Hand-over after the visit to the garden retailer.

They want a robotic lawn mower for families with small, hilly gardens who won't bury a boundary wire. The machines they sell now slip on banks, tear the turf when they turn, and leave a wide fringe along walls. They expect to sell 50,000 a year, in the middle of the market: cost matters, but climbing and clean borders are what sell it.

What it has to do:
- Climb a 70% grass slope, and turn on the spot without tearing the turf.
- Keep every wheel on the ground with one front wheel on a 30 mm root.
- Mow at 0.7 m/s or faster, at least 170 mm wide.
- Cut at any height from 25 to 55 mm, set from a phone.
- Leave no more than 40 mm uncut along a wall on one side.
- Run 2.5 hours on a charge.
- Notice and survive running into things.

Safety: the blades must stand still within 2 s of pressing a stop control on top, or of lifting the mower. The stop control must work even if the electronics have hung.

It lives outdoors and gets hosed down: IP56. It has to fit the retailer's shelter, which takes 650 mm long, 480 wide and 320 high. One person carries it, so 17 kg at most, with a proper hand hold.

It backs into their existing dock. The dock's two charging contacts are 32 mm apart, 85 mm above the ground. Its two infrared guide beams (38 kHz) are 52 mm apart, 108 mm up. It charges a 21.6 V lithium pack at 2.5 A.

Owners will change blades and battery themselves or at the shop, with ordinary tools.

**Design reasoning**

**What the bank asks of the wheels**

I start with the slope, because it sizes the drive. A 70% bank is 35 degrees. At the 17 kg limit the pull is 17 × 9.81 × sin 35° = 96 N, and about 6 N of rolling drag makes it 102 N. On a wheel of 85 mm radius that is 8.7 N m in total. With a 340 mm wheelbase and the centre of mass taken as midway and 120 mm up, the rear axle carries 0.5 + 120 × 0.7 / 340 = 75% of the load.

Driving only the rear wheels would need 4.3 N m from each and a grip coefficient of about 1.0, which grass won't give. With four driven wheels the coefficient falls to 0.75, and a rear wheel needs 102 × 0.75 / 2 × 0.085 = 3.3 N m. I choose four equal hub motors rated at 3.4 N m at 90 rpm, with a 5 N m peak. At 90 rpm the mower does 0.80 m/s.

A gearless motor would be simpler. With a stator 56 mm across and 12 mm long, though, 3.4 N m means a shear of 57 kPa in the air gap, far too much for a small sealed motor. Planets at 8:1 bring it down to 7 kPa. Each motor sits on a fixed, hollow 12 mm stainless shaft, and its cable leaves through the bore. Two 6001 bearings stand on either side of the wheel's middle. A load near the wheel's outer edge stands up to 70 mm beyond the arm's end. If one wheel takes the whole nose there, 83 N, with a factor of three for a drop, the shaft sees 17 N m on 159 mm³, or 110 MPa. Stainless 303 carries that, as it yields at about 200 MPa even when annealed.

**Turning without scars, and the root**

Four fixed tyres on this wheelbase would drag the front pair sideways in every turn. Castors roll sideways but can't drive, and steered wheels need more actuators. So the front wheels are omni wheels: two rows of eight rubber rollers, staggered by 22.5 degrees so that one row bridges the other's gaps. The rear wheels have lugged rubber tyres on glass-filled rims.

A 30 mm root under one wheel of a 342 mm track tilts the axle 5.0 degrees, or 5.6 if both wheels stand on their inner rows, 308 mm apart. I hang the front axle, one aluminium casting, on a 10 mm pin and let it rock 6 degrees each way, with a coil spring at each end. The pin sits in a yoke that slides in a tunnel through the tub. When the nose is lifted the axle drops 6 mm, and two magnets on it move away from Hall sensors. Rocking changes their difference and lifting changes their sum, so one pair of sensors reports both.

**Two cuts that must meet**

A central disc 200 mm wide leaves 112 mm uncut beside the flank. Pushing it out to the flank fails as well: at a 55 mm cut only 181 mm lies between the front and rear wheels. Even a 170 mm disc would have just 5 mm to spare at each wheel, too little for a finger guard. So I use two discs. The main one, with six swinging blades, stands slightly left of centre. A 120 mm disc with three blades trims under the right flank and ends 22 mm inside the mower's widest point. It stands 49 mm further forward, which lets the cuts overlap by about 3 mm while the blade circles still pass 4.6 mm apart.

The main motor gives 88 W at 3,000 rpm, or 0.28 N m. It stands in a die-cast cup that slides on two rods and passes a lip seal in the floor. A stepper with a Tr8 × 2 screw lifts about 1 kg, 10 N, with 60 N available, from 20 to 65 mm of cut. The bushes span only 30 mm, so their 0.05 mm of play grows to about 0.2 mm at the blades. The gap between the discs allows for that.

I would like the edge disc on the lift too. Its finger guard reaches 14 mm below the blades, though, so at a 25 mm cut it would run 11 mm above the soil and catch on bumps. I fix that disc at 50 mm and run it only on the border lap.

**Stopping**

The red key on top opens two switches in separate circuits. One drops the stop relay, the other the soft-start switch, and either cuts the supply to every drive. At rest the relay puts a 1 ohm resistor across the drives, which brakes the motors with no controller involved. I estimate 1.5 s for the main disc. The red key springs back, though, so it can't keep a disc from starting while blades are changed. A pull-out key does that: a plug with two links, one in each stop circuit, so that pulling it opens both. Its sealed socket sits in the tail's left wall, where fingers reach the plug from above, 38 mm clear of the rear tyre and far from any blade. The bumper cover slides 5 mm on two acetal plungers, moves two magnets toward Hall sensors, then bears on a ribbed carrier.

**Finding its way, keeping water out**

Without a wire it needs eyes: three cameras in a head above the nose, with a satellite aerial under the rear cover. Tub and lid meet on a 3 mm sponge cord squeezed by a third. The key board lies outside that seal, so its stop switches are sealed and the board needs a coat of varnish. The camera head drains and its cameras are potted. Wheel cables plug in from outside at sealed M12 sockets, so a wheel comes off without opening the body. The front pair has slack for the rocking axle.

**Making 50,000 a year**

At this volume tooling pays, so the big shapes are injection moulded: PC-ABS for tub and lid with 2.6 mm walls, ASA for the panels in the sun, PA6-GF30 for discs, rims and the bumper carrier. That asks for draft and even walls. Axle, rear arms, drums and motor mounts are die-cast A380, machined where they fit other pieces. The cup and the edge mount also carry motor heat outside. Sheet metal is stamped and blades are hardened 420 stainless. Motors, bearings, cameras, battery and most seals are bought.

Assembly starts from the tub: sockets and dock contacts, bumper, lift, cutter motors, boards, then the axle from below. The lid is dressed on the bench, plugged in while held above the tub, and screwed down from below. Wheels, discs, edge guard and battery follow, and the pull-out key goes in last. Blades come off with one screw each, the edge disc's three after the edge guard's four screws, and the battery leaves through a hatch in the tail.

**Check against the brief**

- 70% slope: torque met, 2.9 of 3.4 N m at the present 15 kg, without wheel brakes; at 17 kg it would be 3.3, with almost no margin if the centre of mass lies higher than I assume. Grip to be tested.
- Turf in turns: to be tested.
- 30 mm root: travel met, but narrowly at worst: 5.6 of the 6 degrees, with the rubber stops being squeezed from about 4.3 on. Whether the lower wheel then keeps its load isn't shown; the stiffness of stops and springs has to be worked out.
- Speed and width: met, 0.80 m/s and 200 mm.
- Height 25 to 55 mm: met by the main disc; missed along borders, where a strip 117 mm wide is always cut at 50. Setting it from a phone is to be tested. Will the retailer accept the fixed strip, or pay for a second lift and a shallower finger guard?
- Fringe at a wall: 22 mm with the flank touching the wall, which leaves 18 for steering error. Whether it can steer that closely is to be tested.
- 2.5 hours: to be tested. The 132 Wh pack allows 53 W on average, and the main motor at full load would empty it in 1.2 hours. The average draw on a hilly lawn must be worked out first; above 53 W the pack must grow.
- Bumps: sensing and strength to be tested, above all a full-speed hit on one corner. The tail has no bumper, so a way to notice hits in reverse must be worked out.
- Blade stop in 2 s: estimated at 1.5 s, to be tested for both key and lift. The key needs no controller; lift detection does. Missed if only the tail is raised, as the front axle stays loaded: lift must be sensed at the rear too, in a way that a steep descent doesn't trip. On a steep climb the nose rises too, and only the front motors' pull tells that from a lift, which needs its own test.
- IP56: to be tested.
- Size: met, about 582 × 424 × 283 mm. Mass: met so far, about 15 of 17 kg, which leaves 2 for the brakes and any larger pack. The hand hold in the left flank is to be load tested.
- Dock: positions met; contacts and receivers stand at the given places. Docking and charging are to be tested.
- Service with ordinary tools: met; blades, battery and wheels are held by hex-socket screws.
- Cost: not costed; parts, tooling and assembly must be before release.

One more weak spot can't stay. There is no parking brake, so on 20 degrees the stopped mower creeps at an estimated 30 mm/s. All four wheels need brakes that hold it without power on a 70% bank, nose up or nose down; if it stops across the bank, the front rollers still let the nose swing downhill, and how far it then slides must be tested.

Three smaller points stay open. The main cutter's 50 Hz lies between two estimated resonances of the tub, which a first tub must confirm; if it doesn't, the floor's ribs must change. The fill light's board may run some 50 K hotter than the air around it, which on a hot day brings its ASA bezel near softening: it needs less current or a heat sink. The brackets grip the axle springs only lightly, so some will need holding while the lid goes on, until the pockets grip more firmly.

Not yet in the model below:
- wheel brakes and tail sensing, which hold up its release;
- a cooler fill light and firmer spring pockets;
- the border strip's height, which waits for the retailer.

design.py (build123d, millimetres) builds the pieces and their assembly, and ends with product, the parts list, where each made piece names the folder of its shop programs. Its other words: bodies: what moves as one, the first standing still; joins: how the copies of a body hold; joints: a tree, each at 0 in the pose drawn; lifted: off the floor for this move; stops: copies that meet at the end of a range; couples: gears, screws, belts and cables; followers: pushed along until they touch; rolls: how it runs on the floor; springs: their two ends; cables: drawn only; order: each copy with the way it comes from, and how far; show: about six seconds of the product at work; along: threaded on before the wire is fixed; bends: pressed aside as the other moves; limbs: a latch, tab or flap that bends as part of its piece; yearly: how many are made in a year; spec: the ratings, loads, sizes and flows of such a product; drives: what moves each axis; unit: two parts of one bought reducer or screw. Part 1 of 4:

FILE: design.py
"""Four-wheel-drive robotic lawn mower. +x is its left, the nose points to -y. Outlines are corners (x, y, radius); those of symmetric pieces give the left half."""

import functools
import math

from build123d import *


WALL = 2.6
SEAM = [(-330, 115), (-95, 158), (-35, 141), (165, 182), (330, 182)]  # y, z of the joint between tub and lid
PLAN = [(50, -271, 7), (57, -135, 20), (82, -101, 30), (196, -42, 24), (194, 128, 20), (104, 176, 18), (48, 260, 18)]
SEAM_TOP, TUB_INSET, TUB_DRAFT, LID_INSET, LID_DRAFT = 182, 6, 1.5, 4, 1
GROOVE_DEPTH, CORD = 2, 3  # the square sponge cords are squeezed by a third
WASHER, CONTACT_WASHER = (9, 4.3, 0.8), (10, 5.3, 1)  # nylon, outside, bore, thickness: they seal the screws that pass into the body, and cling to them on the way in

# Tub
FLOOR_Z, NOSE_FLOOR_Z, TAIL_FLOOR_Z, TUNNEL_Z = 104, 64, 52, 131
ARCH = [(74, 90), (86, 138, 20), (128, 167, 30), (160, 175.5, 30), (280, 175.5), (280, 90)]  # y, z over the rear wheels
TOWERS = [(26, -215), (92, -70), (172, -22), (172, 64), (100, 136), (50, 214)]  # lid screws
GUARD_SCREWS = [(171, 0), (171, 44)]
SKID_SCREWS = [(34, -206), (34, -134)]  # at the ends of the skid plate's posts
FLOOR_RIB, SIDE_RIB, CROSS_RIBS = 1.9, (71.5, -72, 118, 132), [(-24.5, -98, 166, 122), (83, -115, 115, 132)]  # round the main cutter: root; place, from, to, top
TIE_PITCH, TIE_Y = 9, (-86, 77, 129)  # pairs of ribs from the two sleeves' bosses: front end, step up behind the cup, rear end
ARM_BOLTS = [(63, 154), (80, 154), (63, 186), (80, 186)]
WHEEL_SOCKETS, SOCKET_D, PLUG_D = [(67, -86), (80, 132)], 12, 10  # the hub motors are plugged in from outside
KEY_SOCKET_AT = (35, 150)  # the disabling key's socket: along the tail's left wall, z
NAME_PANEL, PANEL_DEPTH = [(-9, 90), (-8, 124, 3), (96, 149), (96, 90)], 0.7  # y, z; sunk in each flank
BREATHER_Y = -102
BATTERY, BATTERY_Y, BATTERY_Z = (72, 78, 62), 187, 56  # twelve 18650 cells
HATCH_SCREWS = [(30, 138.5), (30, 235.5)]
STRAP_X, STRAP_Y, STRAP_T = 62, 170, 1.52
CONTACT_X, CONTACT_Z = 16, 85
DOCK_EYE, EYE_D = (26, 108), 8  # x, z of the infrared receivers that steer it back onto its dock

# Lid and panels
ROOF_X, ROOF_Y = range(-225, 226, 45), range(-130, 311, 55)  # ROOF: a row of heights for each y, from the middle outward
ROOF = [(160, 156, 149, 140, 128, 112), (195, 191, 182, 169, 153, 135), (222, 218, 205, 187, 168, 147),
        (234, 231, 218, 200, 180, 158), (240, 238, 226, 210, 191, 170), (243, 240, 228, 213, 196, 178),
        (243, 237, 222, 206, 192, 176), (229, 223, 207, 193, 180, 166), (200, 195, 182, 170, 158, 146)]
SKIRT, SKIRT_Z, SKIRT_LEAN, SKIRT_GAP = [(40, -134, 60), (199, -44, 60), (215, 139, 60), (40, 250, 60)], 150, 30, 11
NOTCH, CREASE = [(48.5, -5, 15), (78, -84, 9), (100, -112), (100, -150)], 12  # where the shell leaves the neck; radius between roof and skirt
TAIL, TAIL_Z, TAIL_LEAN = [(104, 40, 30), (104, 172, 30), (45, 259, 30)], 185, 12
GREY = [(38, 57, 10), (64, 84, 10), (55, 110, 8), (84, 160, 30), (112, 182), (112, 270)]  # edge of the rear cover
TAIL_STEP = [(80, 152), (108, 173), (108, 280)]  # where the lid steps back under the rear cover
LID_DROP = 8  # the lid's roof under the shell's
LEDGE_Y = -150  # the ledge on which the lid follows its gasket runs forward into the sides of the deck
CORNER_POST = (186, -36)  # under the shell's front corners
BEAK = (49, -303, 20)
NECK_TOP, NECK_FOOT, NECK_DEPTH = [(47, 0, 7), (47, 104, 12)], [(86, -13, 12), (86, 130, 20)], 55
PLATEAU = Plane((0, -111, 206), (1, 0, 0), (0, -0.15, 1))
CROWN = [(-300, 134, 124), (-265, 154, 143), (-230, 170, 157.5), (-195, 183.5, 171), (-160, 195, 184), (-125, 205, 196.5), (-90, 213, 207)]  # y, z in the middle, z at x = 56
NOSE_PANEL = [(25, -286), (43, -284, 12), (52, -220, 200), (56, -122, 5), (26, -113.5, 8)]
HOOD, HOOD_Y, HOOD_Z, HOOD_LEAN = [(18, 0, 5), (23, 60, 5)], -150, 212.5, 26
LAMP, LAMP_Z, LAMP_MOUTH, LAMP_WINDOW_Y = [(19.5, -6.5, 4), (16.5, 6.5, 4)], 203, (-164, -144), -146
SHELL_SCREWS, COVER_SCREWS, NOSE_SCREWS = [(112, -36), (78, 30), (150, 95)], [(58, 150)], [(24, -245), (30, -165)]
TAIL_SCREW = (55, 198, 237)
RAIN_X, RAIN_Y = 4, 27
LENS_Y, LENS_LENGTH = 98, 38

# Controls
KEY, KEY_Z, KEY_TOP, KEY_TRAVEL = [(17, 75, 4), (34, 106, 5), (22, 130, 5)], 233.5, 250, 2.5
KEY_STEM_Y, INSERT_HALF, INSERT_Y = 94, 13, 88
KEYPAD, KEYPAD_TURN, KEY_PITCH = (41.5, 78), 63, 20
KEY_FIELD, AERIAL_FIELD = [(37, 60, 8), (60.5, 84.5, 8), (47, 120, 4), (26, 138, 6)], [(29, 141, 3), (52, 124, 2), (44, 206, 6)]  # sunk in the rear cover
LIGHTS = [(x, 65) for x in (-12, -4, 4, 12)]
TRAY_Z, AERIAL_Z, AERIAL_Y = 214, 224, 178
LID_GROMMETS = [(-44, 113, TRAY_Z), (0, 214, AERIAL_Z)]
STOP_SWITCHES, SWITCH_TURN = [(-12, KEY_STEM_Y), (12, KEY_STEM_Y)], 90  # beside the stem, so that a tilted key still opens them
SWITCH_TOP, SWITCH_PRESS = 9.4, 1.5  # they open after 0.8 and go 2
SWITCH_CASE, KEY_SWITCH = (13.3, 5.3), 5  # the stop switches' length and width, the keys' switches' height
DRAIN, GROMMET_HOLE, MOTOR_CABLE = 8, 12, 4.5

# Camera pod
POD_SCREWS = [(31, -104, 212), (31, -22, 224.5)]
POD_Z, POD_FACE_Y, POD_FACE_BACK, LENS_Z, LENS_PITCH = 241, -98.5, -95.8, 258, 39
POD_PLAN = [(56, -96.5, 1.5), (56, -48, 4), (49, -36, 5)]
POD_FACE = [(28, 241), (55, 249), (57.5, 258), (56, 267.5), (28, 275), (10, 276.5)]
CAP_Z, CAP_RADIUS = 280, 185
HEAD_SCREWS, CAP_SCREWS, CAMERA_SCREWS = [(20, -68), (20, -55)], [(41, -56)], [(19.5, -80)]
POD_CABLE_Y, CAMERA_Y, CAMERA_FOOT_Z, BRACKET_T = -64, -88, 249, 1.21
FOOT_HOLE = 2.6
CAMERA_PLATE, LENS_HOLE, TAB, RELIEF, TAB_ROOT, TAB_END = [(-49, 250.5), (49, 250.5), (49, 267.5), (-49, 267.5)], 10.2, 10, 2, 253, -75.5
POD_LIGHT_Y, POD_LIGHT_Z = -76, 261
LENSES_X, LENS_BORE, POD_CABLE_D = (-LENS_PITCH, 0, LENS_PITCH), 12.6, 14
POD_SEAM_Y, POD_VENT = -56, (-75, 234.5)  # the vent: y, z

# Wheels: z runs along the axle, from the mower's middle outward
WHEEL_R, AXLE_Y = 85, 170
ROWS, ROLLERS, ROLLER_R, ROLLER_HALF = (154, 188), 8, 69.5, 20.2
ROLLER_PIN, PIN_BED = (4, 50), 25.2
WHEEL_TURN = 7  # between the rollers and the hubcap's screws
HALF_ROW = (ROWS[1] - ROWS[0]) / 2
FLANGE_Z, FLANGE_T, FLANGE_R, DRUM_R, DRUM_END, CAP_SEAT = 137, 7, 53, 40, 191, 203
DRUM_BORE_R, COVER_T, WHEEL_BOLT_R, HUB_SCREW_R = 37, 3.5, 46.5, 32.5
WHEEL_BOLT_TURN = 360 / ROLLERS / 4  # a half carrier fits either way round, and in either row
SHAFT_D, SHAFT_START, SHAFT_BORE, ARM_END = 12, 88, 6, 118
BEARING_Z, BEARING_OD, BEARING_W = (130, 187), 28, 8  # 6001
BEARING_SEAT, JOURNAL_D, END_FLOAT = BEARING_OD - 0.02, SHAFT_D - 0.01, 0.2  # N7 and g6: the turning outer rings are pressed, the inner ones slide
SEAL_Z, STATOR_Z, STATOR_LENGTH, STATOR_D, STATOR_BORE = 120, 151, 12, 56, 16
GEAR_RATIO, ROTOR_END, RING_GEAR_Z, GEAR_END, PLANET_R, PLANET_BORE = 8, 170, 176, 183, 22, 15  # stepped planets on a fixed carrier
STATOR_SEAT, PLANET_SEAT, COLLAR_D = STATOR_BORE + 0.04, PLANET_BORE + 0.04, 17  # s6
CABLE_WAY = PLUG_D + 0.5  # through the arms
SEAL_D, SPIGOT, SPIGOT_PLAY, RING_GROOVE = 22, 7, 0.02, (2, 4.7, 1.5)  # the cover's O-ring groove: from, to, depth
SET_SCREWS, FLAT_DEPTH = (97, 109), 0.8
RING, RING_Z = (52.5, 58), 210
STRETCH = 1.5  # the tyre's bore under the rim
RIM_R, RIM_END, TREAD_R, TYRE_MIDDLE, TYRE_END, LUGS, SIPES = 72, 195, 81.5, 170, 207, 10, 5

# Front suspension
PIVOT_Z, ROCK, DROP = 109, 6, 6  # when the nose is lifted, the axle drops
TUNNEL_HALF, TUNNEL_DRAFT = 25, 1.5
YOKE_HALF, YOKE_Z, YOKE_PLAY, DROP_STOP_X = 13, NOSE_FLOOR_Z + DROP + 0.5, 0.3, 46
AXLE_MAGNET, AXLE_MAGNET_X = (10, 3), 34
BEAM, UPRIGHT, UPRIGHT_FOOT, PIVOT_HALF = (11, 12), (82, 24), 69, 15  # half width and half height; inner x and half width
BOOT, BOOT_TOP = (26, 78), 16.8
BUFFER, BUFFER_X = (11, 22, 1.5), 46.5  # a pad on the boot, which the tunnel's edge squeezes at full rock
STRUT, STRUT_LEAN, BRACKET_PLATE = (93, -168, 176), 18, 4
BRACKET = [(-57, -44, 3), (-38, -52, 4), (24, -20, 16), (24, 20, 16), (-38, 52, 4), (-57, 44, 3)]
BRACKET_BOLTS, FENDER_SCREWS = [(-51, -36), (-51, 36)], [(-9, -23), (-9, 23)]
TIE_BAR = (92, 15, 4)  # joins the two brackets under the deck and takes the springs' moment
WINGLET_SCREWS = [(-31, -41), (-20, -35)]
SPRING_FOOT, SPRING_HEAD, SEAT_Z, SEAT_HOLE = -42, 8, 128, 17
WINGLET = [(-33, -96, 3), (7, -81, 6), (26, -28, 2), (-2, -33, 2), (-16, -29, 2), (-35, -36, 2)]
FENDER = [(22, -27), (42, -21, 15), (68, 3, 10), (78, 54, 2), (40, 42, 20), (22, 24)]
FENDER_ROOT, FENDER_X, FENDER_Y = 23, range(8, 93, 14), range(-36, 65, 25)
FENDER_ROWS = [(-8, 1, 11, 17, 19, 19, 18), (-8, 2, 12, 17, 18, 17, 15), (-7, 2, 10, 13, 13, 11, 8), (-9, -2, 2, 1, -2, -6, -10), (-18, -16, -17, -20, -24, -30, -36)]

# Bumper
BUMPER_Z, BUMPER_HALF, BUMPER_HIGH, BUMPER_FACE, BUMPER_BACK, BUMPER_BOW = 93.5, 205, 54, -322, -284, 2700
PLUNGER_Z = 97
BUMPER_TIP, BUMPER_TRAVEL = (402, 35, 98), 5  # width, height and middle of the face
CARRIER_Y = BUMPER_BACK + BUMPER_TRAVEL
PLUNGER_X, PLUNGER_FOOT, PLUNGER_END, SPRING_SEAT_Y = 110, -292, -270, -315
MAGNET_X, MAGNET_Y, MAGNET_Z = 14, -272, 96  # 6 over the sensors, which read the upright field
CARRIER_BOLTS = [(32, 79), (32, 107)]  # x, z
CARRIER_RIB, CARRIER_RIBS_Z = [(39, 0), (196, 0), (196, 7), (150, 9.5), (85, 15.5), (39, 15.5)], (72, 85, 112.5)  # x, depth

# Guards
GUARD = [(-92, 48, 7), (88, 48, 7), (78, 107, 6), (58, 109, 2), (-36, 107, 3), (-43, 116, 3), (-81, 119, 6)]  # y, z
HANDLE = [(-65, 64, 3), (61, 64, 3), (55, 97.5, 3), (-60, 97.5, 3)]
GUARD_X, HANDLE_DEPTH, HANDLE_SLANT, GUARD_PAD = 210, 33, 20, 0.8
GUARD_SHELF = FLOOR_Z - GUARD_PAD - WALL / 2
GUSSET, GUSSET_Y, HANDLE_RIDGE = [(208, 72), (208, 113), (197, 113)], -79, (191, 48)  # x, z; the ridge's nose: x, y
# The edge cutter's cage: bars 7 apart under its blades, on four posts from a cast mount
CAGE = [(-GUARD_X + 1, -75.5), (-168, -75.5, 10), (-125, -90, 10), (-76, -90, 8), (-79, 20, 20), (-92, 52, 8), (-GUARD_X + 1, 52)]
CAGE_Z, CAGE_BAR, CAGE_BARS_X = 36, (3, 8), range(-198, -87, 10)
CAGE_POSTS = [(-200.5, -68), (-200.5, 44), (-100, 44), (-84, -79)]
MOUNT, MOUNT_T = [(-206, -73.5, 5), (-78, -85, 5), (-78, 20, 20), (-94, 53, 6), (-206, 53, 5)], 2.5

MAIN_AT, EDGE_AT, CUT, CUT_RANGE = (27, 25), (-130, -24), 50, (20, 65)  # the edge disc runs ahead, so the two cuts overlap while the blades pass each other
MAIN_PIVOT_R, EDGE_PIVOT_R, MAIN_BLADES, EDGE_BLADES = 73, 33, 6, 3
MAIN_FLAT, EDGE_FLAT, DISC_RIM = 56, 26, 7  # where the discs' cones end; their rims' height
BLADE, BLADE_EYE, BLADE_BEVEL = (35, 18, 0.76), 8.5, 25
BLADE_INSERT = (5.6, 8, 8, 1.2)  # diameter, length, flange and its thickness
DISC_Z, HUB_Z, HUB_SCREW_CIRCLE, CUP_Z, CUP_TOP, MOTOR_SCREW_R = 1.3, 12, 14, 32, 104, 21
SLEEVE_FOOT, SLEEVE_TOP, GUIDE_BUSH = 93, 123, (10, 10)  # a bush in each end of the cup's two sleeves: diameter and length
SHIELD_D, SHIELD_T = 200, 1.52
CUP_R, WELL_TOP, RING_SCREW_R, RING_SCREWS = 32.2, 115.5, 43, (40, 160, 280)
SEAL_SEAT_R, SEAL_SEAT_DEPTH, LIP_Z = 36.2, 4.5, -3.6  # the cup's lip seal
MOTOR_RING, MOTOR_PAD = (50, 2), 1.5  # a motor stands on a metal pad, inside an O-ring that it squeezes by a quarter
MOTOR_FACE, MAIN_MOTOR, EDGE_MOTOR = CUP_Z + WALL + MOTOR_PAD, (57, 55), (57, 44)  # diameter and length
RODS, LEAD_SCREW, HOME_MAGNET = [(-34, -38), (-34, 38), (-92, 0)], (-52, 0), (-61.5, 0)  # from the main axis
ROD_D, ROD_Z, ROD_TOP, BRIDGE_T, NEMA = 8, 107, CUT_RANGE[1] + SLEEVE_TOP, 1.9, 31  # NEMA 17 hole pitch
MOUNT_Z = CUT + CUP_Z - MOUNT_T

# Boards: size, screw holes; places as x, y, z of the underside, turn
BOARD_T = 1.6
MAIN_BOARD, MAIN_BOARD_AT = ((110, 56), [(x, y) for x in (-50, 50) for y in (-23, 23)]), [(0, -56, 115.5, 0)]
DRIVE_BOARD, DRIVE_BOARD_AT = ((84, 60), [(x, y) for x in (-37.5, 37.5) for y in (-25.5, 25.5)]), [(120, 43, 115.5, 0), (-120, 43, 115.5, 0)]
POWER_BOARD, POWER_BOARD_AT = ((120, 70), [(x, y) for x in (-56, 56) for y in (-31, 31)]), [(0, 168, 130, 0)]
KEY_BOARD, KEY_BOARD_AT = ((108, 44), [(x, y) for x in (-25, 25) for y in (-17, 17)]), [(0, 81.5, 218, 0)]
SPRING_HOLE = (0, KEY_STEM_Y - KEY_BOARD_AT[0][1], 14)  # the stop key's spring passes the key board: x, y, diameter
HALL_BOARD = ((24, 18), [(-8.2, 4.5), (8.2, 4.5)])
HALL_BOARD_AT = [(MAGNET_X, -250, 88, 0), (-MAGNET_X, -250, 88, 0), (AXLE_MAGNET_X - 6, -AXLE_Y, 141.5, 90), (6 - AXLE_MAGNET_X, -AXLE_Y, 141.5, 270), (MAIN_AT[0] + HOME_MAGNET[0] - 6, MAIN_AT[1], 114.5, 90)]
DRIVE_PLUGS = {"inner": (-23, -21), "middle": (0, -21), "outer": (23, -21), "supply": (-18, 24), "bus": (14, 24)}
POWER_PLUGS = {"battery": (0, 27), "thermistor": (-13, 29), "charge": (-25, 28), "eye left": (-36, 30), "eye right": (-45, 30), "keys": (-26, -30),
               "left": (40, -28), "right": (24, -28), "main": (-42, -30), "lift": (-8, -30), "disabling key": (50, 14)}
MAIN_PLUGS = {"supply": (-33, 23), "right": (-14, 23), "left": (37, 23), "home": (-50.5, 8), "bumper right": (-30, -23), "bumper left": (30, -23), "axle right": (-40, -23), "axle left": (40, -23),
              "lamp": (-22.5, -23), "camera right": (-11.5, -23), "camera": (3, -23), "camera left": (17.5, -23), "satellite": (51, 10), "mobile": (51, 0), "wifi": (44, -6.5)}
HALL_PLUG, KEY_PADS, RAIN_PADS, PROCESSOR_AT = (0, 4.5), (-42, 17), [(18, -19), (-18, -19)], (-27, 0)
LAMP_BOARD, LAMP_BOARD_Y = (30, 11), -139
LAMP_CAP_Y, LAMP_LEAD_Y, LEAD_HOLE_D, SMALL_LEAD = -131.5, -119, 5, 2.8

CUT_OUT, KEEP = Mode.SUBTRACT, Mode.INTERSECT
ALONG_X, ALONG_Y = Plane.YZ, Plane((0, 0, 0), (1, 0, 0), (0, -1, 0))  # outlines in y, z drawn out along x; in x, z along -y


def tan(degrees):
    return math.tan(math.radians(degrees))


def polar(r, degrees):
    return r * math.cos(math.radians(degrees)), r * math.sin(math.radians(degrees))


def both(half):
    """The left half of an outline or pattern, and its mirror image."""
    return [*half, *[(-x, *rest) for x, *rest in reversed(half)]]


def oblong(width, length, radius=0, x=0, y=0):
    return [(x + sx * width / 2, y + sy * length / 2, radius) for sx, sy in ((-1, -1), (1, -1), (1, 1), (-1, 1))]


def outline(corners, inset=0, z=0):
    """A closed line of straights and corner radii, set in by inset."""
    spots = [Vector(c[0], c[1], z) for c in corners]
    hand = math.copysign(1, sum(a.cross(b).Z for a, b in zip(spots, spots[1:] + spots[:1])))
    bends = []
    for k, (spot, corner) in enumerate(zip(spots, corners)):
        come, go = (spot - spots[k - 1]).normalized(), (spots[(k + 1) % len(spots)] - spot).normalized()
        turn = math.atan2(come.cross(go).Z, come.dot(go))
        inward = Vector(0, 0, hand).cross(come + go).normalized()
        spot, convex = spot + inward * inset / math.cos(turn / 2), math.copysign(1, turn * hand)
        radius = max(corner[2] - convex * inset, 0.5) if len(corner) > 2 and corner[2] else 0
        leg = radius * math.tan(abs(turn) / 2)
        bends.append((spot - come * leg, spot + inward * convex * radius * (1 / math.cos(turn / 2) - 1), spot + go * leg))
    edges = []
    for (start, middle, end), following in zip(bends, bends[1:] + bends[:1]):
        if start != end:
            edges.append(Edge.make_three_point_arc(start, middle, end))
        edges.append(Edge.make_line(end, following[0]))
    return Wire(edges)


def prism(corners, z0, z1, inset=0, draft=0, on=Plane.XY):
    """An outline, set in by inset at z0, drawn out to z1; it narrows by draft degrees on the way."""
    low = outline(corners, inset, z0)
    if not draft:
        return on * Solid.extrude(Face(low), (0, 0, z1 - z0))
    return on * taper(low, outline(corners, inset + abs(z1 - z0) * tan(draft), z1))


def taper(*levels):
    """The solid between like outlines, with flat and conical sides."""
    def side(a, b):
        if a.geom_type == GeomType.LINE:
            return Face(Wire.make_polygon([a @ 0, a @ 1, b @ 1, b @ 0]))
        if (a.arc_center - b.arc_center).cross(a.normal()).length < 1e-6:
            return Face.revolve(Edge.make_line(a @ 0, b @ 0), math.degrees(a.length / a.radius), Axis(a.arc_center, (a % 0).cross(a % 0.5)))
        return Face.make_surface_from_curves(a, b)
    sides = [side(a, b) for low, high in zip(levels, levels[1:]) for a, b in zip(low.edges(), high.edges())]
    return Solid(Shell([Face(levels[0]), *sides, Face(levels[-1])]))


def turned(profile):
    """A profile of (r, z, radius) revolved about z."""
    return Solid.revolve(Face(outline(profile)).rotate(Axis.X, 90), 360, Axis.Z)


def peg(d, z0, z1, draft=0, x=0, y=0):
    """A round of diameter d at z0, which narrows by draft degrees toward z1."""
    end = d / 2 - abs(z1 - z0) * tan(draft)
    base = Plane((x, y, z0), (1, 0, 0), (0, 0, z1 - z0))
    return Solid.make_cone(d / 2, end, abs(z1 - z0), base) if draft else Solid.make_cylinder(d / 2, abs(z1 - z0), base)


def pegs(spots, d, z0, z1, draft=0):
    return [peg(d, z0, z1, draft, x, y) for x, y, *_ in spots]


def tapped_hole(d, core, thread, depth):
    """A blind hole down from z = 0, with the drill's point."""
    return turned([(0, 0), (d / 2, 0), (d / 2, -thread), (core / 2, -thread), (core / 2, -depth), (0, -depth - 0.3 * core)])


def around(r, count, start=0):
    return [polar(r, start + 360 * k / count) for k in range(count)]


def place(x, y, z, axis=(0, 0, 1), across=None):
    """A location whose z points along axis."""
    return Plane((x, y, z), across or ((0, 1, 0) if abs(axis[0]) > 0.9 else (1, 0, 0)), axis).location


def under_surface(rows):
    """The solid under a smooth surface through rows of points."""
    sections = []
    for row in rows:
        a, b = Vector(row[0]), Vector(row[-1])
        corners = [b, b - Vector(0, 0, 200), a - Vector(0, 0, 200), a]
        sections.append(Wire([Edge.make_spline(row, parameters=list(range(len(row)))), *(Edge.make_line(p, q) for p, q in zip(corners, corners[1:]))]))
    return Solid.make_loft(sections)


def height(solid, x, y):
    return max(point.Z for point, _ in solid.find_intersection_points(Axis((x, y, 0), (0, 0, 1))))


def seam_z(y):
    (y0, z0), (y1, z1) = next((a, b) for a, b in zip(SEAM, SEAM[1:]) if y <= b[0])
    return z0 + (z1 - z0) * (y - y0) / (y1 - y0)


def along_seam(low, high):
    """The layer between two heights over the seam."""
    return prism([(y, z + low) for y, z in SEAM] + [(y, z + high) for y, z in reversed(SEAM)], -300, 300, on=ALONG_X)


def board_holes(board, places):
    return [tuple((Pos(x, y) * Rot(Z=turn) * Pos(u, v)).position)[:2] + (z,) for x, y, z, turn in places for u, v in board[1]]


def strut(side):
    """The frame of a suspension bracket: z up its spring."""
    return Pos(side * STRUT[0], *STRUT[1:]) * Rot(X=STRUT_LEAN)


def deck_z(y):
    """The nose's deck, on which the brackets lie."""
    return STRUT[2] + (y - STRUT[1]) * tan(STRUT_LEAN) - BRACKET_PLATE / math.cos(math.radians(STRUT_LEAN))


def end_wall(y, z, inset=0):
    """Where the tub's front or rear wall stands at a height."""
    return y - math.copysign(TUB_INSET + inset + (SEAM_TOP - z) * tan(TUB_DRAFT), y)


@functools.cache
def roof(drop=0):
    return under_surface([[(x, y, row[abs(x) // ROOF_X.step] - drop) for x in ROOF_X] for y, row in zip(ROOF_Y, ROOF)])


@functools.cache
def tower_top(x, y):
    """The tub's towers end 15 under the lid's inside."""
    return round((deck_z(y) if y < -135 else height(roof(), x, y) - LID_DROP) - WALL) - 15


@functools.cache
def well_z(x, y):
    """The floor of a well in the lid, on which a panel's boss stands."""
    return round(min(deck_z(y) - 3, height(crown(), x, y) - 15) if y < -135 else height(roof(), x, y) - 15)


def tunnel_half(z):
    """Half the width of the tunnel that the front axle crosses."""
    return TUNNEL_HALF + (TUNNEL_Z - z) * tan(TUNNEL_DRAFT)


def tub_form(t):
    """The tub's outside, or what lies t inside it."""
    with BuildPart() as form:
        add(prism(oblong(500, 700), FLOOR_Z + t, 220))
        add(prism(oblong(106, 220, 12, y=-195), FLOOR_Z + 4, NOSE_FLOOR_Z + t, t, 2))
        add(prism(oblong(106, 160, 10, y=208), FLOOR_Z + 4, TAIL_FLOOR_Z + t, t, 1.5))
        add(peg(66 - 2 * t, FLOOR_Z + 4, CUT + CUP_Z + t, 1.5, *EDGE_AT))
        add(prism(both(PLAN), 210, 40, TUB_INSET + t - (210 - SEAM_TOP) * tan(TUB_DRAFT), TUB_DRAFT), mode=KEEP)
        for side in (1, -1):
            arch = prism(ARCH, side * 110, side * 220, -t, on=ALONG_X) & prism([(side * 115, 80), (side * 118, 190), (side * 230, 190), (side * 230, 80)], -300, 0, -t, on=ALONG_Y)
            add(arch, mode=CUT_OUT)
        tunnel = both([(tunnel_half(55), 55), (TUNNEL_HALF, TUNNEL_Z, 3)])
        add(Pos(Y=-AXLE_Y) * prism(tunnel, -70, 70, -t, on=ALONG_X), mode=CUT_OUT)
        add([peg(10 + 2 * t, tower_top(x, y) - WALL + t, 40, -0.8, x, y) for x, y in both(TOWERS)], mode=CUT_OUT)
    return form.part


def lid_wall(inset, corners=PLAN, draft=LID_DRAFT):
    return prism(both(corners), 110, 250, LID_INSET + inset - (150 - 110) * tan(draft), draft)


TAIL_HOLES = both([(CONTACT_X, CONTACT_Z, 5.4), (*DOCK_EYE, EYE_D + 0.2)])


def tail_wall(along, z):
    """A place on the inside of the tail's slanting left wall; its z points inward."""
    (x0, y0, _), (x1, y1, _) = PLAN[-2:]
    length = math.dist((x0, y0), (x1, y1))
    u, v, deep = (x1 - x0) / length, (y1 - y0) / length, TUB_INSET + WALL + (SEAM_TOP - z) * tan(TUB_DRAFT)
    return place(x0 + u * along - v * deep, y0 + v * along + u * deep, z, (-v, u, tan(TUB_DRAFT)), (u, v, 0))


KEY_SOCKET = tail_wall(*KEY_SOCKET_AT)


def floor_ribs():
    """A frame round the main cutter, and ties that join the guide rods' bosses to it and to the well."""
    def rib(a, b, top):
        return Pos(*a) * Rot(Z=math.degrees(math.atan2(b[1] - a[1], b[0] - a[0]))) * prism(oblong(math.dist(a, b), FLOOR_RIB, x=math.dist(a, b) / 2), FLOOR_Z + 1, top, 0, 0.55)
    front, rear = [(MAIN_AT[0] + x, MAIN_AT[1] + y) for x, y in RODS[:2]]
    (side_x, y0, y1, high), (start, step, end), low = SIDE_RIB, TIE_Y, CUT_RANGE[0] + SLEEVE_FOOT
    with BuildPart() as ribs:
        add([rib((x, y0), (x, y1), high) for x in (side_x, -side_x)])
        add([rib((x0, y), (x1, y), top) for y, x0, x1, top in CROSS_RIBS])
        for x in (front[0] - TIE_PITCH / 2, front[0] + TIE_PITCH / 2):
            add([rib((x, start), (x, front[1]), low), rib((x, rear[1]), (x, end), low), rib((x, step), (x, end), high)])
        add([rib(front, MAIN_AT, low), rib(rear, MAIN_AT, low)])
        add(peg(2 * SEAL_SEAT_R + 2, FLOOR_Z, WELL_TOP, 0, *MAIN_AT), mode=CUT_OUT)
    return ribs.part


def make_tub():
    floor, rib_y = FLOOR_Z + 1, lambda x: PLAN[2][1] + (x - PLAN[2][0]) * (PLAN[3][1] - PLAN[2][1]) / (PLAN[3][0] - PLAN[2][0])
    rods = [(MAIN_AT[0] + x, MAIN_AT[1] + y) for x, y in RODS]
    ring_screws = [(MAIN_AT[0] + x, MAIN_AT[1] + y, WELL_TOP) for x, y in (polar(RING_SCREW_R, a) for a in RING_SCREWS)]
    seats = [*board_holes(MAIN_BOARD, MAIN_BOARD_AT), *board_holes(DRIVE_BOARD, DRIVE_BOARD_AT), *board_holes(POWER_BOARD, POWER_BOARD_AT), *board_holes(HALL_BOARD, HALL_BOARD_AT),
             *ring_screws, *both([(STRAP_X, STRAP_Y, BATTERY_Z + BATTERY[2])])]
    feet = [TUNNEL_Z if abs(y + AXLE_Y) < TUNNEL_HALF else NOSE_FLOOR_Z if y < -AXLE_Y else FLOOR_Z for _, y, _ in seats]
    sockets = ((GUARD_SCREWS, FLOOR_Z, 8.4, 3.5, 11), (SKID_SCREWS, NOSE_FLOOR_Z, 8.4, 3.5, 15), (ARM_BOLTS, FLOOR_Z, 11, 6, 10), (HATCH_SCREWS, TAIL_FLOOR_Z, 9.4, 5, 9))  # boss, hole, depth
    bay = oblong(*BATTERY[:2], 6, y=BATTERY_Y)
    with BuildPart() as rim:
        add(prism(both(PLAN), 190, 110, 0, 0.7) & along_seam(-9, 0))
        add([prism(both(PLAN), 110, 190, 2.8, 0.6) & along_seam(-12, -4.2), prism(both(PLAN), 200, 100, TUB_INSET + 1, TUB_DRAFT)], mode=CUT_OUT)
    with BuildPart() as tub:
        add(tub_form(0))
        add(along_seam(0, 120).cut(*[peg(12 + 2 * WALL, NOSE_FLOOR_Z, tower_top(x, y), 0, x, y) for x, y in both(TOWERS)]), mode=CUT_OUT)
        # The name panels, the rim, and ribs on the walls behind the front wheels
        panel_floor = prism(both(PLAN), SEAM_TOP, 80, TUB_INSET + PANEL_DEPTH, TUB_DRAFT)
        add([prism(NAME_PANEL, side * 180, side * 200, on=ALONG_X) - panel_floor for side in (1, -1)], mode=CUT_OUT)
        add([rim.part, *[prism(oblong(2, 7, 0, x, rib_y(abs(x)) + 8), seam_z(rib_y(abs(x))) - 3, FLOOR_Z, 0, 0.6) for x, in both([(x,) for x in range(100, 173, 18)])]])
        add([tub_form(WALL), (lid_wall(-0.4) - lid_wall(WALL + 0.4)) & along_seam(-GROOVE_DEPTH, 5)], mode=CUT_OUT)
        # Ribs in the tunnel guide the axle's yoke
        add([prism(oblong(2, 6, 0, side * (YOKE_HALF + YOKE_PLAY + 1), way * (TUNNEL_HALF - 0.5) - AXLE_Y), YOKE_Z - DROP, TUNNEL_Z + 1, 0, -0.55) & prism(oblong(40, 2 * TUNNEL_HALF + 5, 0, y=-AXLE_Y), 60, 140)
             for side in (1, -1) for way in (1, -1)])
        # The motor cup's well with its seal's seat, bosses for guide rods, screws and inserts, and the collar that guides the battery
        add([Pos(*MAIN_AT) * turned([(33, floor), (38.4, floor), (38.2, WELL_TOP), (SEAL_SEAT_R, WELL_TOP), (SEAL_SEAT_R, WELL_TOP - SEAL_SEAT_DEPTH), (33, WELL_TOP - SEAL_SEAT_DEPTH)]),
             *pegs(rods, 13.6, floor, CUT_RANGE[0] + SLEEVE_FOOT, 0.7),
             *[peg(6, z, foot + 1, -0.6, x, y) for (x, y, z), foot in zip(seats, feet)],
             *[boss for spots, z, d, _, depth in sockets for boss in pegs(both(spots), d, z + depth + 2, z + 1, -1)],
             *pegs(both(GUARD_SCREWS), 8, FLOOR_Z, FLOOR_Z - GUARD_PAD),
             prism(bay, TAIL_FLOOR_Z + 1, TAIL_FLOOR_Z + 20, -2.6, 0.6)])
        add(floor_ribs())
        # Their holes, the battery's door, and holes for sockets, breather, edge motor, bumper carrier, contacts and receivers
        add([peg(68, FLOOR_Z - 1, WELL_TOP, 1, *MAIN_AT), *pegs(rods, ROD_D + 0.1, ROD_Z, 130, -0.55), *pegs(rods, 4.5, FLOOR_Z - 1, ROD_Z),
             *[peg(2.45, z, max(foot + 2, z - 12), 0.55, x, y) for (x, y, z), foot in zip(seats, feet)],
             *[hole for spots, z, _, d, depth in sockets for hole in pegs(both(spots), d, z - 1, z + depth, 0.55 * (d < 4))],
             *[peg(4.6, tower_top(x, y) - 4, tower_top(x, y) + 1, 0, x, y) for x, y in both(TOWERS)],
             prism(bay, TAIL_FLOOR_Z - 1, TAIL_FLOOR_Z + 21, -0.45, 0.6),
             *pegs(both(WHEEL_SOCKETS), SOCKET_D + 0.2, FLOOR_Z - 1, FLOOR_Z + 4), peg(10, 60, 70, 0, 0, BREATHER_Y),
             peg(MOTOR_RING[0] + 0.3, 70, 90, 0, *EDGE_AT),
             *[place(x, PLAN[0][1], z, (0, 1, 0)) * peg(4.6, 5, 14) for x, z in both(CARRIER_BOLTS)],
             *[place(x, PLAN[-1][1], z, (0, -1, 0)) * peg(d, 5, 14) for x, z, d in TAIL_HOLES],
             KEY_SOCKET * peg(SOCKET_D + 0.2, -WALL - 1, 1)], mode=CUT_OUT)
    return tub.part


def make_gasket():
    with BuildPart() as gasket:
        add(lid_wall((WALL - CORD) / 2) - lid_wall((WALL + CORD) / 2))
        add(along_seam(-GROOVE_DEPTH, CORD - GROOVE_DEPTH), mode=KEEP)
    return gasket.part


def neck(t, top=0):
    return PLATEAU * Solid.make_loft([outline(both(NECK_FOOT), 1.2 * t, -NECK_DEPTH), outline(both(NECK_TOP), 1.2 * t, 0)], ruled=True) & prism(oblong(400, 400), -100, top - t, on=PLATEAU)


def skirt(inset):
    return prism(both(SKIRT), SKIRT_Z - 30, 250, inset - 30 * tan(SKIRT_LEAN), SKIRT_LEAN)


def softened(body, radius):
    """A body under the roof, with the edge between them rounded."""
    top = max(body.faces().filter_by(GeomType.BSPLINE), key=lambda face: face.area)
    return body.fillet(radius, top.edges())


def tail(inset):
    return prism(both(TAIL), TAIL_Z - 15, 250, inset - 15 * tan(TAIL_LEAN), TAIL_LEAN)


def lid_form(t):
    """The lid's outside, or what lies t inside it."""
    deck = [(-293, deck_z(-293), 9), (-100, deck_z(-100)), (-100, 100), (-302, 100)]
    with BuildPart() as form:
        add(skirt(4.5 + 1.15 * t).fuse(tail(4.2 + 1.1 * t)) & roof(LID_DROP + 1.05 * t))
        add([neck(t), along_seam(-20, SKIRT_GAP - 2.5 - t) & prism(oblong(500, 500, 0, y=LEDGE_Y + 250), 100, 220), prism(deck, -70, 70, t, on=ALONG_X) & prism(both([(70, -320), (54, -140), (54, -90)]), 100, 220, t, 1.2)])
        add(lid_wall(t, [BEAK, *PLAN[1:]]), mode=KEEP)
        add(prism(both(TAIL_STEP), TAIL_Z - 0.05 - 0.9 * t, 250, -t, -2) - tail(4.2 + 1.1 * t), mode=CUT_OUT)
        # The slot in the beak; trays for keys and aerials with their drains, and wells for the panels' bosses
        add([prism(oblong(48, 30, 3, y=-301), 128 - t, 145, -t, -12), prism(oblong(114, 82, 5, y=97), TRAY_Z - t, 250, -t, -2), prism(oblong(84, 72, 5, y=AERIAL_Y + 10), AERIAL_Z - t, 250, -t, -2),
             prism(oblong(240, DRAIN, 0, y=97), TRAY_Z - t, 250, -t, -2), prism(oblong(DRAIN, 50, 0, y=AERIAL_Y + 65), AERIAL_Z - t, 250, -t, -2),
             *[peg(10 + 2 * t, well_z(x, y) - t, well_z(x, y) + 16, -2, x, y) for x, y in both(SHELL_SCREWS + COVER_SCREWS + NOSE_SCREWS)]], mode=CUT_OUT)
    return form.part


def bracket_bolts(depth):
    return [strut(side) * Pos(side * u, v, -depth) for side in (1, -1) for u, v in BRACKET_BOLTS]


def make_lid():
    rib_y, wells = PLAN[0][1] + LID_INSET + WALL / 2 - 0.4, both(SHELL_SCREWS + COVER_SCREWS + NOSE_SCREWS)
    seats = board_holes(KEY_BOARD, KEY_BOARD_AT)
    bosses = [peg(8.6, tower_top(x, y), tower_top(x, y) + 24, -1, x, y) for x, y in both(TOWERS)]  # for the tub's screws
    with BuildPart() as lid:
        add(lid_form(0))
        add(pegs(both([CORNER_POST]), 12, seam_z(CORNER_POST[1]) - 3, seam_z(CORNER_POST[1]) + SKIRT_GAP - 1.5, 1))
        add(lid_form(WALL).cut(*bosses), mode=CUT_OUT)
        # A wall that closes the seal behind the beak; bosses for the inserts of pod and rear cover and for the key board; the stop key's guide pin and the ribs under it
        add([prism(oblong(91, WALL, 0, y=rib_y), 120, 142, 0, -0.6) & prism([(-280, 110), (-250, 110), (-250, deck_z(-250) - 1), (-280, deck_z(-280) - 1)], -60, 60, on=ALONG_X),
             *[peg(9.4, z - 16, z - 6.5, -1, x, y) for x, y, z in both(POD_SCREWS)],
             *[Pos(x, y, z) * turned([(0, -16), (4.7, -16), (4.8, -11.3), (4.7, -5.5), (0, -5.5)]) for x, y, z in both([TAIL_SCREW])],
             *[Pos(x, y, z) * turned([(0, -10.5), (3, -10.5), (3.2, TRAY_Z - WALL / 2 - z), (3.1, 0), (0, 0)]) for x, y, z in seats],
             peg(3.7, TRAY_Z - 1, TRAY_Z + 12, 0.6, 0, KEY_STEM_Y), *[prism(oblong(2, 84, 0, x, 97), TRAY_Z - 1, TRAY_Z - 16, 0, 0.6) for x in (4, -4)]])
        add([along_seam(-90, 0),
             *[peg(3.5, tower_top(x, y), tower_top(x, y) + 14.8, 0.55, x, y) for x, y in both(TOWERS)],
             *[peg(4, well_z(x, y) - 4, well_z(x, y) + 1, 0, x, y) for x, y in wells],
             *[Pos(bolt.position) * peg(5.6, -4, 4) for bolt in bracket_bolts(BRACKET_PLATE + WALL / 2)],
             *[peg(5, z - 14, z, 0, x, y) for x, y, z in both([*POD_SCREWS, TAIL_SCREW])],
             *pegs(seats, 2.45, seats[0][2], seats[0][2] - 8.5, 0.55),
             *[peg(GROMMET_HOLE, z - 4, z + 1, 0, x, y) for x, y, z in LID_GROMMETS],
             peg(GROMMET_HOLE, 205, 220, 0, 0, POD_CABLE_Y), peg(LEAD_HOLE_D, deck_z(LAMP_LEAD_Y) - 5, deck_z(LAMP_LEAD_Y) + 2, 0, 0, LAMP_LEAD_Y)], mode=CUT_OUT)
    return lid.part


@functools.cache
def shell_form(t):
    body = (skirt(1.15 * t) & roof(1.05 * t)).solid()
    return body if t else softened(body, CREASE)


@functools.cache
def dish_z():
    """The floor of the rain sensor's dish."""
    return round(height(roof(), 0, RAIN_Y)) - 2


def make_shell():
    rain_z, inner = dish_z(), roof(1)
    with BuildPart() as shell:
        add(shell_form(0))
        add(shell_form(2.4), mode=CUT_OUT)
        add([along_seam(-90, SKIRT_GAP), prism(both(GREY), 250, 150, -1.3, 0.7), prism(both(NOTCH), 250, 140, 0, -0.6)], mode=CUT_OUT)
        # Screw bosses and the rain sensor's dish
        add([*(Compound([peg(7.4, well_z(x, y), well_z(x, y) + 17, -1, x, y) for x, y in both(SHELL_SCREWS)]) & inner).solids(), prism(oblong(24, 13, 6, y=RAIN_Y), rain_z + 0.5, rain_z - 3, 0, 2)])
        add([*[peg(2.9, well_z(x, y), well_z(x, y) + 11.5, 0.55, x, y) for x, y in both(SHELL_SCREWS)], prism(oblong(19, 8, 3.9, y=RAIN_Y), rain_z, rain_z + 5, 0, -10),
             *pegs(both([(RAIN_X, RAIN_Y)]), 2.2, rain_z - 4, rain_z + 1)], mode=CUT_OUT)
    return shell.part


def keypad_place(side):
    return Pos(side * KEYPAD[0], KEYPAD[1]) * Rot(Z=side * KEYPAD_TURN)


def key_openings(z0, z1, gap=0.3):
    return [keypad_place(side) * prism(oblong(13, 9, 4.4, x), z0, z1, -gap) for side in (1, -1) for x in (-KEY_PITCH / 2, KEY_PITCH / 2)]


@functools.cache
def cover_form(t):
    return softened((tail(1.02 * t) & roof(1.05 * t)).solid(), 9 - t)


def make_rear_cover():
    x, y, z = TAIL_SCREW
    inner = [prism(both(KEY), KEY_Z, 245, -2.4, -1), *[peg(7.4, well_z(u, v), well_z(u, v) + 17, -1, u, v) for u, v in both(COVER_SCREWS)]]  # the stop key's guide, screw bosses
    fields = [prism(both(KEY_FIELD), 220, 250), prism(both(AERIAL_FIELD), 220, 250)]
    with BuildPart() as cover:
        add(cover_form(0))
        add(cover_form(2.4), mode=CUT_OUT)
        add(prism(both(GREY), TAIL_Z, 250, 0, 0.6), mode=KEEP)
        add([*(Compound(inner) & roof(1)).solids(), *[Pos(u, y) * turned([(0, z - 5.5), (4.8, z - 5.5), (5, z - 4.8), (6, z - 4.8), (4.6, z), (0, z)]) for u in (x, -x)]])
        add([prism(both(KEY), KEY_Z - 1, 250, -0.3, -0.6), *key_openings(230, 250), *pegs(LIGHTS, 2, 230, 250), *pegs(both([(x, y)]), 4.5, z - 6, z + 1), *pegs(both([(x, y)]), 9.8, z - 5.5, z - 9),
             *[peg(2.9, well_z(u, v), well_z(u, v) + 11.5, 0.55, u, v) for u, v in both(COVER_SCREWS)], *(Compound(fields) - roof(0.5)).solids()], mode=CUT_OUT)
    return cover.part


@functools.cache
def crown(drop=0):
    return under_surface([[(x, y, middle - (middle - edge) * (x / 56) ** 2 - drop) for x in range(-70, 71, 35)] for y, middle, edge in CROWN])


def hood(t):
    body = prism(both(HOOD), -t, -30, 1.1 * t - t * tan(HOOD_LEAN), -HOOD_LEAN, on=Plane((0, HOOD_Y, HOOD_Z), (1, 0, 0), (0, -0.06, 1)))
    return body if t > 1 else body.fillet(3.5, body.faces().sort_by(Axis.Z)[-1].edges())


def nose_form(t):
    return crown(1.08 * t).fuse(hood(t))


def lamp_funnel(inset, y0, y1):
    """The lamp's opening, which narrows toward the rear."""
    return prism([(x, LAMP_Z + z, r) for x, z, r in both(LAMP)], -y0, -y1, inset + (y0 - HOOD_Y + 6) * tan(2), 2, on=ALONG_Y)


def make_nose_panel():
    with BuildPart() as panel:
        add(nose_form(0))
        add([prism(oblong(3, 66, 0, x), 0, -8, 0, -45, on=Plane((0, -174, 189.9), (1, 0, 0), (0, -0.46, 1))) for x in (23, -23)])  # ridges that run out from the hood
        add(nose_form(2.3), mode=CUT_OUT)
        add(prism(both(NOSE_PANEL), 120, 225, -0.4, 0.6), mode=KEEP)
        add(lamp_funnel(0, *LAMP_MOUTH), mode=CUT_OUT)
        add([peg(7.4, well_z(x, y), well_z(x, y) + 30, -1, x, y) & crown(1) for x, y in both(NOSE_SCREWS)])
        add([peg(2.9, well_z(x, y), height(crown(), x, y) - 3, 0.55, x, y) for x, y in both(NOSE_SCREWS)], mode=CUT_OUT)
    return panel.part


def make_lamp_bezel():
    with BuildPart() as bezel:
        add(lamp_funnel(0.05, -162, LAMP_BOARD_Y))
        add(hood(0.1), mode=KEEP)
        add(lamp_funnel(1.4, LAMP_MOUTH[0], LAMP_WINDOW_Y), mode=CUT_OUT)
        add(prism(oblong(25, 7.6, 2.5, y=LAMP_Z), -LAMP_BOARD_Y - 1, 1 - LAMP_WINDOW_Y, 0, 1, on=ALONG_Y), mode=CUT_OUT)
    return bezel.part


def make_lamp_window():
    with BuildPart() as window:
        add(prism(oblong(28, 9, 3.5, y=LAMP_Z), -LAMP_WINDOW_Y, 1.6 - LAMP_WINDOW_Y, on=ALONG_Y))
    return window.part


def lamp_cap_form(t):
    return prism(oblong(*LAMP_BOARD, 2, y=LAMP_Z), -LAMP_BOARD_Y - BOARD_T, t - LAMP_CAP_Y, t, 1, on=ALONG_Y)

def make_lamp_cap():
    with BuildPart() as cap:  # keeps rain off the lamp board's back
        add(lamp_cap_form(0))
        add([lamp_cap_form(1.3), place(0, LAMP_CAP_Y, LAMP_Z, (0, 1, 0)) * peg(LEAD_HOLE_D, -2, 1)], mode=CUT_OUT)
    return cap.part


def make_side_lens():
    with BuildPart() as lens:
        add(prism(oblong(LENS_LENGTH, 7, 1.5), 0, 3, 0, 4))
    return lens.part


def key_form(t):
    levels = ((t - 0.07, KEY_Z - 4), (t + 0.23, KEY_TOP - 3 - 0.4 * t), (3.2 + 0.4 * t, KEY_TOP - t))
    return taper(*[outline(both(KEY), inset, z) for inset, z in levels])


def insert_room(gap):
    return prism(oblong(2 * INSERT_HALF, 30, 2, y=INSERT_Y - 15), 240.5 - gap, 256, -gap, -1)


def make_stop_key():
    switch_top = KEY_BOARD_AT[0][2] + BOARD_T + SWITCH_TOP
    with BuildPart() as key:
        add(key_form(0))
        add(prism(both(KEY), KEY_Z - 2, KEY_Z, -2.4))
        add([key_form(2), prism(oblong(100, 100, 0, y=100), KEY_Z - 6, KEY_Z - 2), insert_room(0.05)], mode=CUT_OUT)
        add(peg(7, TRAY_Z + KEY_TRAVEL, KEY_TOP - 1, -0.8, 0, KEY_STEM_Y))  # the stem ends the travel
        add(peg(4, TRAY_Z, KEY_TOP - 2.5, 0.6, 0, KEY_STEM_Y), mode=CUT_OUT)
        add(pegs(STOP_SWITCHES, 3, switch_top + KEY_TRAVEL - SWITCH_PRESS, KEY_TOP - 1, -0.8))
    return key.part


def make_key_insert():
    with BuildPart() as insert:
        add(Pos(Z=0.8) * key_form(0))
        add(key_form(2), mode=CUT_OUT)
        add(prism(oblong(2 * INSERT_HALF, 30, 2, y=INSERT_Y - 15), 240.5, 256, 0, 0.6), mode=KEEP)
    return insert.part


def make_keypad():
    board = KEY_BOARD_AT[0][2] + BOARD_T
    keys = [(-KEY_PITCH / 2, 0), (KEY_PITCH / 2, 0)]
    with BuildPart() as pad:
        add(prism(oblong(34, 13, 6), board, 233.5, 0, 1))
        add(prism(oblong(34, 13, 6), board, 232.3, 1.2, 1), mode=CUT_OUT)
        add([prism(oblong(13, 9, 4.4, x), 233, 239.3, 0, 1) for x, _ in keys])
        fillet(pad.edges().group_by(Axis.Z)[-1], 0.8)
        add(pegs(keys, 3.5, board + KEY_SWITCH + 0.2, 233, -2))  # onto the board's switches
    return pad.part


def make_rain_stud():
    with BuildPart() as stud:
        add(turned(RAIN_STUD))
    return stud.part


def pedestal_form(t):
    return prism(oblong(70, 50, 4, y=-70), 208, POD_Z - t, t - 0.4, 7.5)


def pod_vent(side, end=36):
    return prism(oblong(7.4, 3, 0.8, *POD_VENT), side * 30.4, side * end, 0, -3, on=ALONG_X)


def make_pedestal():
    plate = both([(44, 1, 8), (44, 99, 10)])
    with BuildPart() as pedestal:
        add(pedestal_form(0))
        add(prism(plate, 0, 3, 0, 10, on=PLATEAU))
        add([peg(10.5, z, z - 6, -5, x, y) for x, y, z in both(POD_SCREWS)])
        # Cooling ribs on the plate
        add([prism(oblong(2.4, 54, 0, x, 41), 2, 5.5, 0, 10, on=PLATEAU) for x, in both([(37.6,), (41.2,)])])
        add([prism(oblong(14, 2.4, 0, x, y), 2, 5.5, 0, 10, on=PLATEAU) for x in (35, -35) for y in (72, 76, 80)])
        add([pedestal_form(2.8), prism(oblong(200, 300), -20, 0, on=PLATEAU)], mode=CUT_OUT)
        # Drain grooves under the head, and the vents below them
        add([prism(oblong(4, 1.6, 0, x, y), POD_Z - 3, POD_Z + 1, 0, -3) for x, y in both([(32.4, y) for y in (-80, -76.5, -73, -69.5)])], mode=CUT_OUT)
        add([pod_vent(side) for side in (1, -1)], mode=CUT_OUT)
        # The grille in the neck's front
        lean = Plane((0, -94.1, 218), (1, 0, 0), (0, -1, tan(7.5)))
        add(prism(oblong(36, 18, 3, y=5), -1.2, 2, 0, -10, on=lean), mode=CUT_OUT)
        add([prism(oblong(2.2, 15, 0, x, 4), -1.5, 1.5, 0, 10, on=lean) for x in (-12.5, -7.5, -2.5, 2.5, 7.5, 12.5)])
        add([*pegs(both(POD_SCREWS), 4.5, 200, 228), *pegs(both(HEAD_SCREWS), 3.4, POD_Z - 4, POD_Z + 1), peg(POD_CABLE_D, POD_Z - 4, POD_Z + 1, 0, 0, POD_CABLE_Y)], mode=CUT_OUT)
    return pedestal.part


def cap_arc(drop):
    """All that lies under the cap's arch, lowered by drop."""
    return place(0, 0, CAP_Z - CAP_RADIUS, (0, -1, 0), (0, 0, -1)) * peg(2 * (CAP_RADIUS - drop), 20, 120)


def pod_form(t):
    (x0, z0), (x1, z1) = POD_FACE[:2]
    with BuildPart() as form:
        add(prism(both(POD_PLAN), 235, 285, t + 0.4, -1))
        add(prism(both([(x0, z0), (2 * x1 - x0, 2 * z1 - z0), (2 * x1 - x0, 300)]), 30, 110, t, on=ALONG_Y), mode=KEEP)
        add(pegs(both(CAP_SCREWS), 6.6 + 2 * t, 259 + t, 235, -1), mode=CUT_OUT)
    return form.part


def pod_window_outline():
    return both([(13, 245.5), (16, 242.5), (28, 242.5), (54, 250.2), (56.2, 258), (54.8, 266.5), (28, 273.6), (10, 275)])


def pod_light_room(side, gap):
    return prism(oblong(22, 20, 1.5, POD_LIGHT_Y, POD_LIGHT_Z + 10), side * 50, side * 60, -gap, on=ALONG_X)


def make_pod_housing():
    with BuildPart() as housing:
        add(pod_form(0))
        add(prism(both(POD_FACE), -POD_FACE_Y, -POD_FACE_BACK, on=ALONG_Y))
        add(pod_form(2.2), mode=CUT_OUT)
        add(cap_arc(2.4), mode=KEEP)
        add(prism(pod_window_outline(), -POD_FACE_Y + 1, -POD_FACE_Y - 1.5, -0.1, on=ALONG_Y), mode=CUT_OUT)
        add([place(x, POD_FACE_Y, LENS_Z, (0, 1, 0)) * peg(LENS_BORE, 0, 5) for x in LENSES_X], mode=CUT_OUT)
        add([pod_light_room(side, 0.05) for side in (1, -1)], mode=CUT_OUT)
        add([prism(oblong(3, 1.2, 0, side * (POD_PLAN[0][0] + 0.8), POD_SEAM_Y), 245, 285) - prism(both(POD_PLAN), 235, 285, 0.9, -1) for side in (1, -1)], mode=CUT_OUT)  # the seam down each side
        add(pegs(both(HEAD_SCREWS), 6.4, POD_Z + 10, POD_Z + 1, -1) + pegs(both(CAMERA_SCREWS), 6.2, CAMERA_FOOT_Z, POD_Z + 1, -1))
        add(pegs(both(HEAD_SCREWS), 2.45, POD_Z, POD_Z + 8, 0.55) + pegs(both(CAMERA_SCREWS), 1.8, CAMERA_FOOT_Z, POD_Z + 1.8, 0.55), mode=CUT_OUT)
        add([*pegs(both(CAP_SCREWS), 3.4, 255, 265), peg(POD_CABLE_D, POD_Z - 1, POD_Z + 3, 0, 0, POD_CABLE_Y)], mode=CUT_OUT)
    return housing.part


def make_pod_window():
    with BuildPart() as window:
        add(prism(pod_window_outline(), -POD_FACE_Y, -POD_FACE_Y - 1.5, on=ALONG_Y))
        add([place(x, POD_FACE_Y, LENS_Z, (0, 1, 0)) * peg(15, 0, 1.5, 35) for x in LENSES_X], mode=CUT_OUT)
    return window.part


def make_pod_light():
    with BuildPart() as light:
        add(prism([(-11, 0, 1.5), (11, 0, 1.5), (11, 7.3), (-11, 7.3)], 0, 2.6))
    return light.part


def cap_form(t):
    hump = prism(both([(24, -100), (20, -32)]), 0, -12, t, -35) & prism([(-102, -6), (-54, -1, 20), (-30, -8), (-30, -20), (-102, -20)], -50, 50, t, on=ALONG_X)
    return cap_arc(t).fuse(Pos(Z=CAP_Z + 4) * hump)


def make_pod_cap():
    with BuildPart() as cap:
        add(cap_form(0))
        add(cap_form(2.4), mode=CUT_OUT)
        add(prism(both([(27, -101.5, 20), (60.5, -97, 3), (60.5, -43, 6), (48, -34, 6)]), 260, 290, 0, 0.6), mode=KEEP)
        add([peg(6.2, 261.2, 280, -1, x, y) & cap_arc(1) for x, y in both(CAP_SCREWS)])
        add(pegs(both(CAP_SCREWS), 2.45, 261, 272.5, 0.55), mode=CUT_OUT)
    return cap.part


def make_camera_bracket():
    t, y, z = BRACKET_T, CAMERA_Y, CAMERA_FOOT_Z
    with BuildPart() as bracket:
        add(prism(CAMERA_PLATE, -y, -y - t, on=ALONG_Y))
        add([place(x, y, LENS_Z, (0, 1, 0)) * peg(LENS_HOLE, -1, 3) for x in LENSES_X], mode=CUT_OUT)
        for x, hole_y in both(CAMERA_SCREWS):
            add(prism(oblong(TAB + 2 * RELIEF, 4, 0, x, TAB_ROOT - 2), -y + 1, -y - 3, on=ALONG_Y), mode=CUT_OUT)
            add(prism([(y, TAB_ROOT), (y, z, 2 * t), (TAB_END, z), (TAB_END, z + t), (y + t, z + t, t), (y + t, TAB_ROOT)], x - TAB / 2, x + TAB / 2, on=ALONG_X))
            add(peg(FOOT_HOLE, z - 1, z + 2, 0, x, hole_y), mode=CUT_OUT)
    return bracket.part


@functools.cache
def bumper_form(t):
    width, high, middle = BUMPER_TIP
    back, tip = outline(oblong(2 * BUMPER_HALF, BUMPER_HIGH, 11, y=BUMPER_Z), t, -BUMPER_BACK), outline(oblong(width, high, 11, y=middle), t, -BUMPER_FACE + 1)
    with BuildPart() as form:
        add(ALONG_Y * taper(back, tip))
        add(peg(2 * (BUMPER_BOW - t), 50, 140, 0, 0, BUMPER_FACE + BUMPER_BOW), mode=KEEP)
        fillet(form.faces().sort_by(Axis.Y)[0].edges(), 8 - t)
    return form.part


def bumper_notch():
    return prism(both([(80, BUMPER_BACK - 8), (88, BUMPER_BACK + 1)]), BUMPER_Z + 20, BUMPER_Z + 30)


def on_bumper(x, z=PLUNGER_Z):
    """A place in the bumper whose z is the mower's y."""
    return place(x, 0, z, (0, 1, 0))


def make_bumper_cover():
    plungers, magnets = [on_bumper(x) for x in (PLUNGER_X, -PLUNGER_X)], [on_bumper(x, MAGNET_Z) for x in (MAGNET_X, -MAGNET_X)]
    with BuildPart() as cover:
        add(bumper_form(0))
        add(bumper_form(WALL), mode=CUT_OUT)
        add(bumper_notch(), mode=CUT_OUT)
        with Locations(*plungers):
            add(turned([(0, -318.3), (9.6, -318.3), (9.5, SPRING_SEAT_Y), (6.6, SPRING_SEAT_Y), (6.4, -316.4), (4.8, -316.4), (4.4, PLUNGER_FOOT + 3), (0, PLUNGER_FOOT + 3)]))
            add(peg(3.55, PLUNGER_FOOT + 4, -316, 0.55), mode=CUT_OUT)
        with Locations(*magnets):
            add(peg(9.4, MAGNET_Y, -320.5, -0.6))
            add([peg(6.1, MAGNET_Y, MAGNET_Y - 3), peg(5.2, MAGNET_Y, -318, 0.55)], mode=CUT_OUT)
        add([prism(oblong(1.6, 45, 0, x, BUMPER_Z), -BUMPER_FACE, 303, 0, 0.6, on=ALONG_Y) & bumper_form(1) for x, in both([(60,), (160,)])])
    return cover.part


CARRIER_PAD = oblong(84, 47, 6, y=92)


def carrier_seat(inset):
    """What lies before the tub's front wall."""
    return prism([(-300, 50), (end_wall(PLAN[0][1], 50) - inset, 50), (end_wall(PLAN[0][1], 130) - inset, 130), (-300, 130)], -60, 60, on=ALONG_X)
